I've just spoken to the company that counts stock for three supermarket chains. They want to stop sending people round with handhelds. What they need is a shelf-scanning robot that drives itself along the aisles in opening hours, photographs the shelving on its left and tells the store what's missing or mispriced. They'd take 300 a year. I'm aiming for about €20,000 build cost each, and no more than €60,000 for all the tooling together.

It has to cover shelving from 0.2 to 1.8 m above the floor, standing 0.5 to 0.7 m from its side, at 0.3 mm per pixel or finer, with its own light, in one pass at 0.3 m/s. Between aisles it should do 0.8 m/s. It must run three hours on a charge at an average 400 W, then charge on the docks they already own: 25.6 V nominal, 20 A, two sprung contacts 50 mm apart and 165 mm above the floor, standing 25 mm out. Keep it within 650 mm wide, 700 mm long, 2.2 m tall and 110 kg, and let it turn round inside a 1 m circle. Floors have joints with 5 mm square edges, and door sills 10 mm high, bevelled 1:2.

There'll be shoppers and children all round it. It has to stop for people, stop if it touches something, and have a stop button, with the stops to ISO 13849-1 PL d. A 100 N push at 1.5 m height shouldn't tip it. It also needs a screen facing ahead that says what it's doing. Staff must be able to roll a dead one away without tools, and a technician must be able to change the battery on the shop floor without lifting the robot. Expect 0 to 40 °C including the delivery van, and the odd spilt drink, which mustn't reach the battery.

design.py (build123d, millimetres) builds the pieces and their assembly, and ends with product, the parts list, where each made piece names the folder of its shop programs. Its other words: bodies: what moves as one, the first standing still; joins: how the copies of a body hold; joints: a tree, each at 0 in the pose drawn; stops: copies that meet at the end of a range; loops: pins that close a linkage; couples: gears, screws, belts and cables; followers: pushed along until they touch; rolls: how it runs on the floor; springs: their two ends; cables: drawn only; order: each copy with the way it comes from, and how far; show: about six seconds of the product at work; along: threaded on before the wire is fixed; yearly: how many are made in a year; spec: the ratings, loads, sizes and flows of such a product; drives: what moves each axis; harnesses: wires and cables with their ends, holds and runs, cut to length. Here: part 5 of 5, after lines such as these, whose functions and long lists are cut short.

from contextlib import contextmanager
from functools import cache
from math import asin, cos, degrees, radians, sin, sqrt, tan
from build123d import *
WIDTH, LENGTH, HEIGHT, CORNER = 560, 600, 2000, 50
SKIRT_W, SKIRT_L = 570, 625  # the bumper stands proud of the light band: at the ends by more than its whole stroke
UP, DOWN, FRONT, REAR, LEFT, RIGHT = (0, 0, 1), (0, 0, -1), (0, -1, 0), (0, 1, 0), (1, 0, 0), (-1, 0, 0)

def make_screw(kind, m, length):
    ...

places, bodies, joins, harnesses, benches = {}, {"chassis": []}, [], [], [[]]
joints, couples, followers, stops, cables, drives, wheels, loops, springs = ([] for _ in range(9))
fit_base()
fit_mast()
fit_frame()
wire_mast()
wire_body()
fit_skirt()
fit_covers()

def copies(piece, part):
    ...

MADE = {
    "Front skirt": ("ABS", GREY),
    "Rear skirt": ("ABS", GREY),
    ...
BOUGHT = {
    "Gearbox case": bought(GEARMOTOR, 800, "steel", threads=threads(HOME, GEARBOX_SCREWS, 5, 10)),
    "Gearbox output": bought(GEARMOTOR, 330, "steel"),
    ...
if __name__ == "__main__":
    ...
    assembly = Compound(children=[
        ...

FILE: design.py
        *copies("Button screw M3x6", make_screw("Button", 3, 6)),  # Button screw M3x6
        *copies("Button screw M3x8", make_screw("Button", 3, 8)),  # Button screw M3x8
        *copies("Button screw M4x6", make_screw("Button", 4, 6)),  # Button screw M4x6
        *copies("Button screw M4x8", make_screw("Button", 4, 8)),  # Button screw M4x8
        *copies("Button screw M4x10", make_screw("Button", 4, 10)),  # Button screw M4x10
        *copies("Button screw M4x14", make_screw("Button", 4, 14)),  # Button screw M4x14
        *copies("Button screw M5x8", make_screw("Button", 5, 8)),  # Button screw M5x8
        *copies("Button screw M5x10", make_screw("Button", 5, 10)),  # Button screw M5x10
        *copies("Button screw M6x10", make_screw("Button", 6, 10)),  # Button screw M6x10
        *copies("Button screw M6x12", make_screw("Button", 6, 12)),  # Button screw M6x12
        *copies("Button screw M6x40", make_screw("Button", 6, 40)),  # Button screw M6x40
        *copies("Button screw M8x20", make_screw("Button", 8, 20)),  # Button screw M8x20
        *copies("Cap screw M4x35", make_screw("Cap", 4, 35)),  # Cap screw M4x35
        *copies("Cap screw M5x16", make_screw("Cap", 5, 16)),  # Cap screw M5x16
        *copies("Cap screw M6x25", make_screw("Cap", 6, 25)),  # Cap screw M6x25
        *copies("Cap screw M6x35", make_screw("Cap", 6, 35)),  # Cap screw M6x35
        *copies("Cap screw M6x70", make_screw("Cap", 6, 70)),  # Cap screw M6x70
        *copies("Cap screw M8x20", make_screw("Cap", 8, 20)),  # Cap screw M8x20
        *copies("Cap screw M8x25", make_screw("Cap", 8, 25)),  # Cap screw M8x25
        *copies("Cap screw M8x50", make_screw("Cap", 8, 50)),  # Cap screw M8x50
        *copies("Countersunk screw M3x8", make_screw("Countersunk", 3, 8)),  # Countersunk screw M3x8
        *copies("Countersunk screw M5x12", make_screw("Countersunk", 5, 12)),  # Countersunk screw M5x12
        *copies("Countersunk screw M6x20", make_screw("Countersunk", 6, 20)),  # Countersunk screw M6x20
        *copies("Countersunk screw M8x25", make_screw("Countersunk", 8, 25)),  # Countersunk screw M8x25
        *copies("Tapping screw 2.2x9.5", make_screw("Tapping", 2.2, 9.5)),  # Tapping screw 2.2x9.5
    ])

SWIVELS = [joint["name"] for joint in joints if joint["name"].endswith("swivel")]
product = {
    "name": "Shelf-scanning robot",
    "yearly": 300,
    "pieces": {**{name: {"folder": name.lower().replace(" ", "_"), "material": material, "finish": finish} for name, (material, finish) in MADE.items()}, **BOUGHT},
    "bodies": bodies,
    "joins": joins,
    "joints": joints,
    "couples": couples,
    "followers": followers,
    "stops": stops,
    "loops": loops,
    "springs": springs,
    "cables": cables,
    "drives": drives,
    "rolls": {"along": list(FRONT), "wheels": wheels},
    "harnesses": harnesses,
    "order": benches[0],
    "show": [{"light": True, "seconds": 0.5}, {"move": {"roll": 1400}, "seconds": 3.5, "steady": True},
             {"move": {"roll": 1280, **dict.fromkeys(SWIVELS, 180)}, "seconds": 1.2, "steady": True}, {"move": {"roll": 1180}, "seconds": 1, "steady": True}],
    "spec": {"size": [SKIRT_W, SKIRT_L, HEIGHT], "grams": 96000, "volts": 25.6, "watts": 400, "run_hours": 3},
}
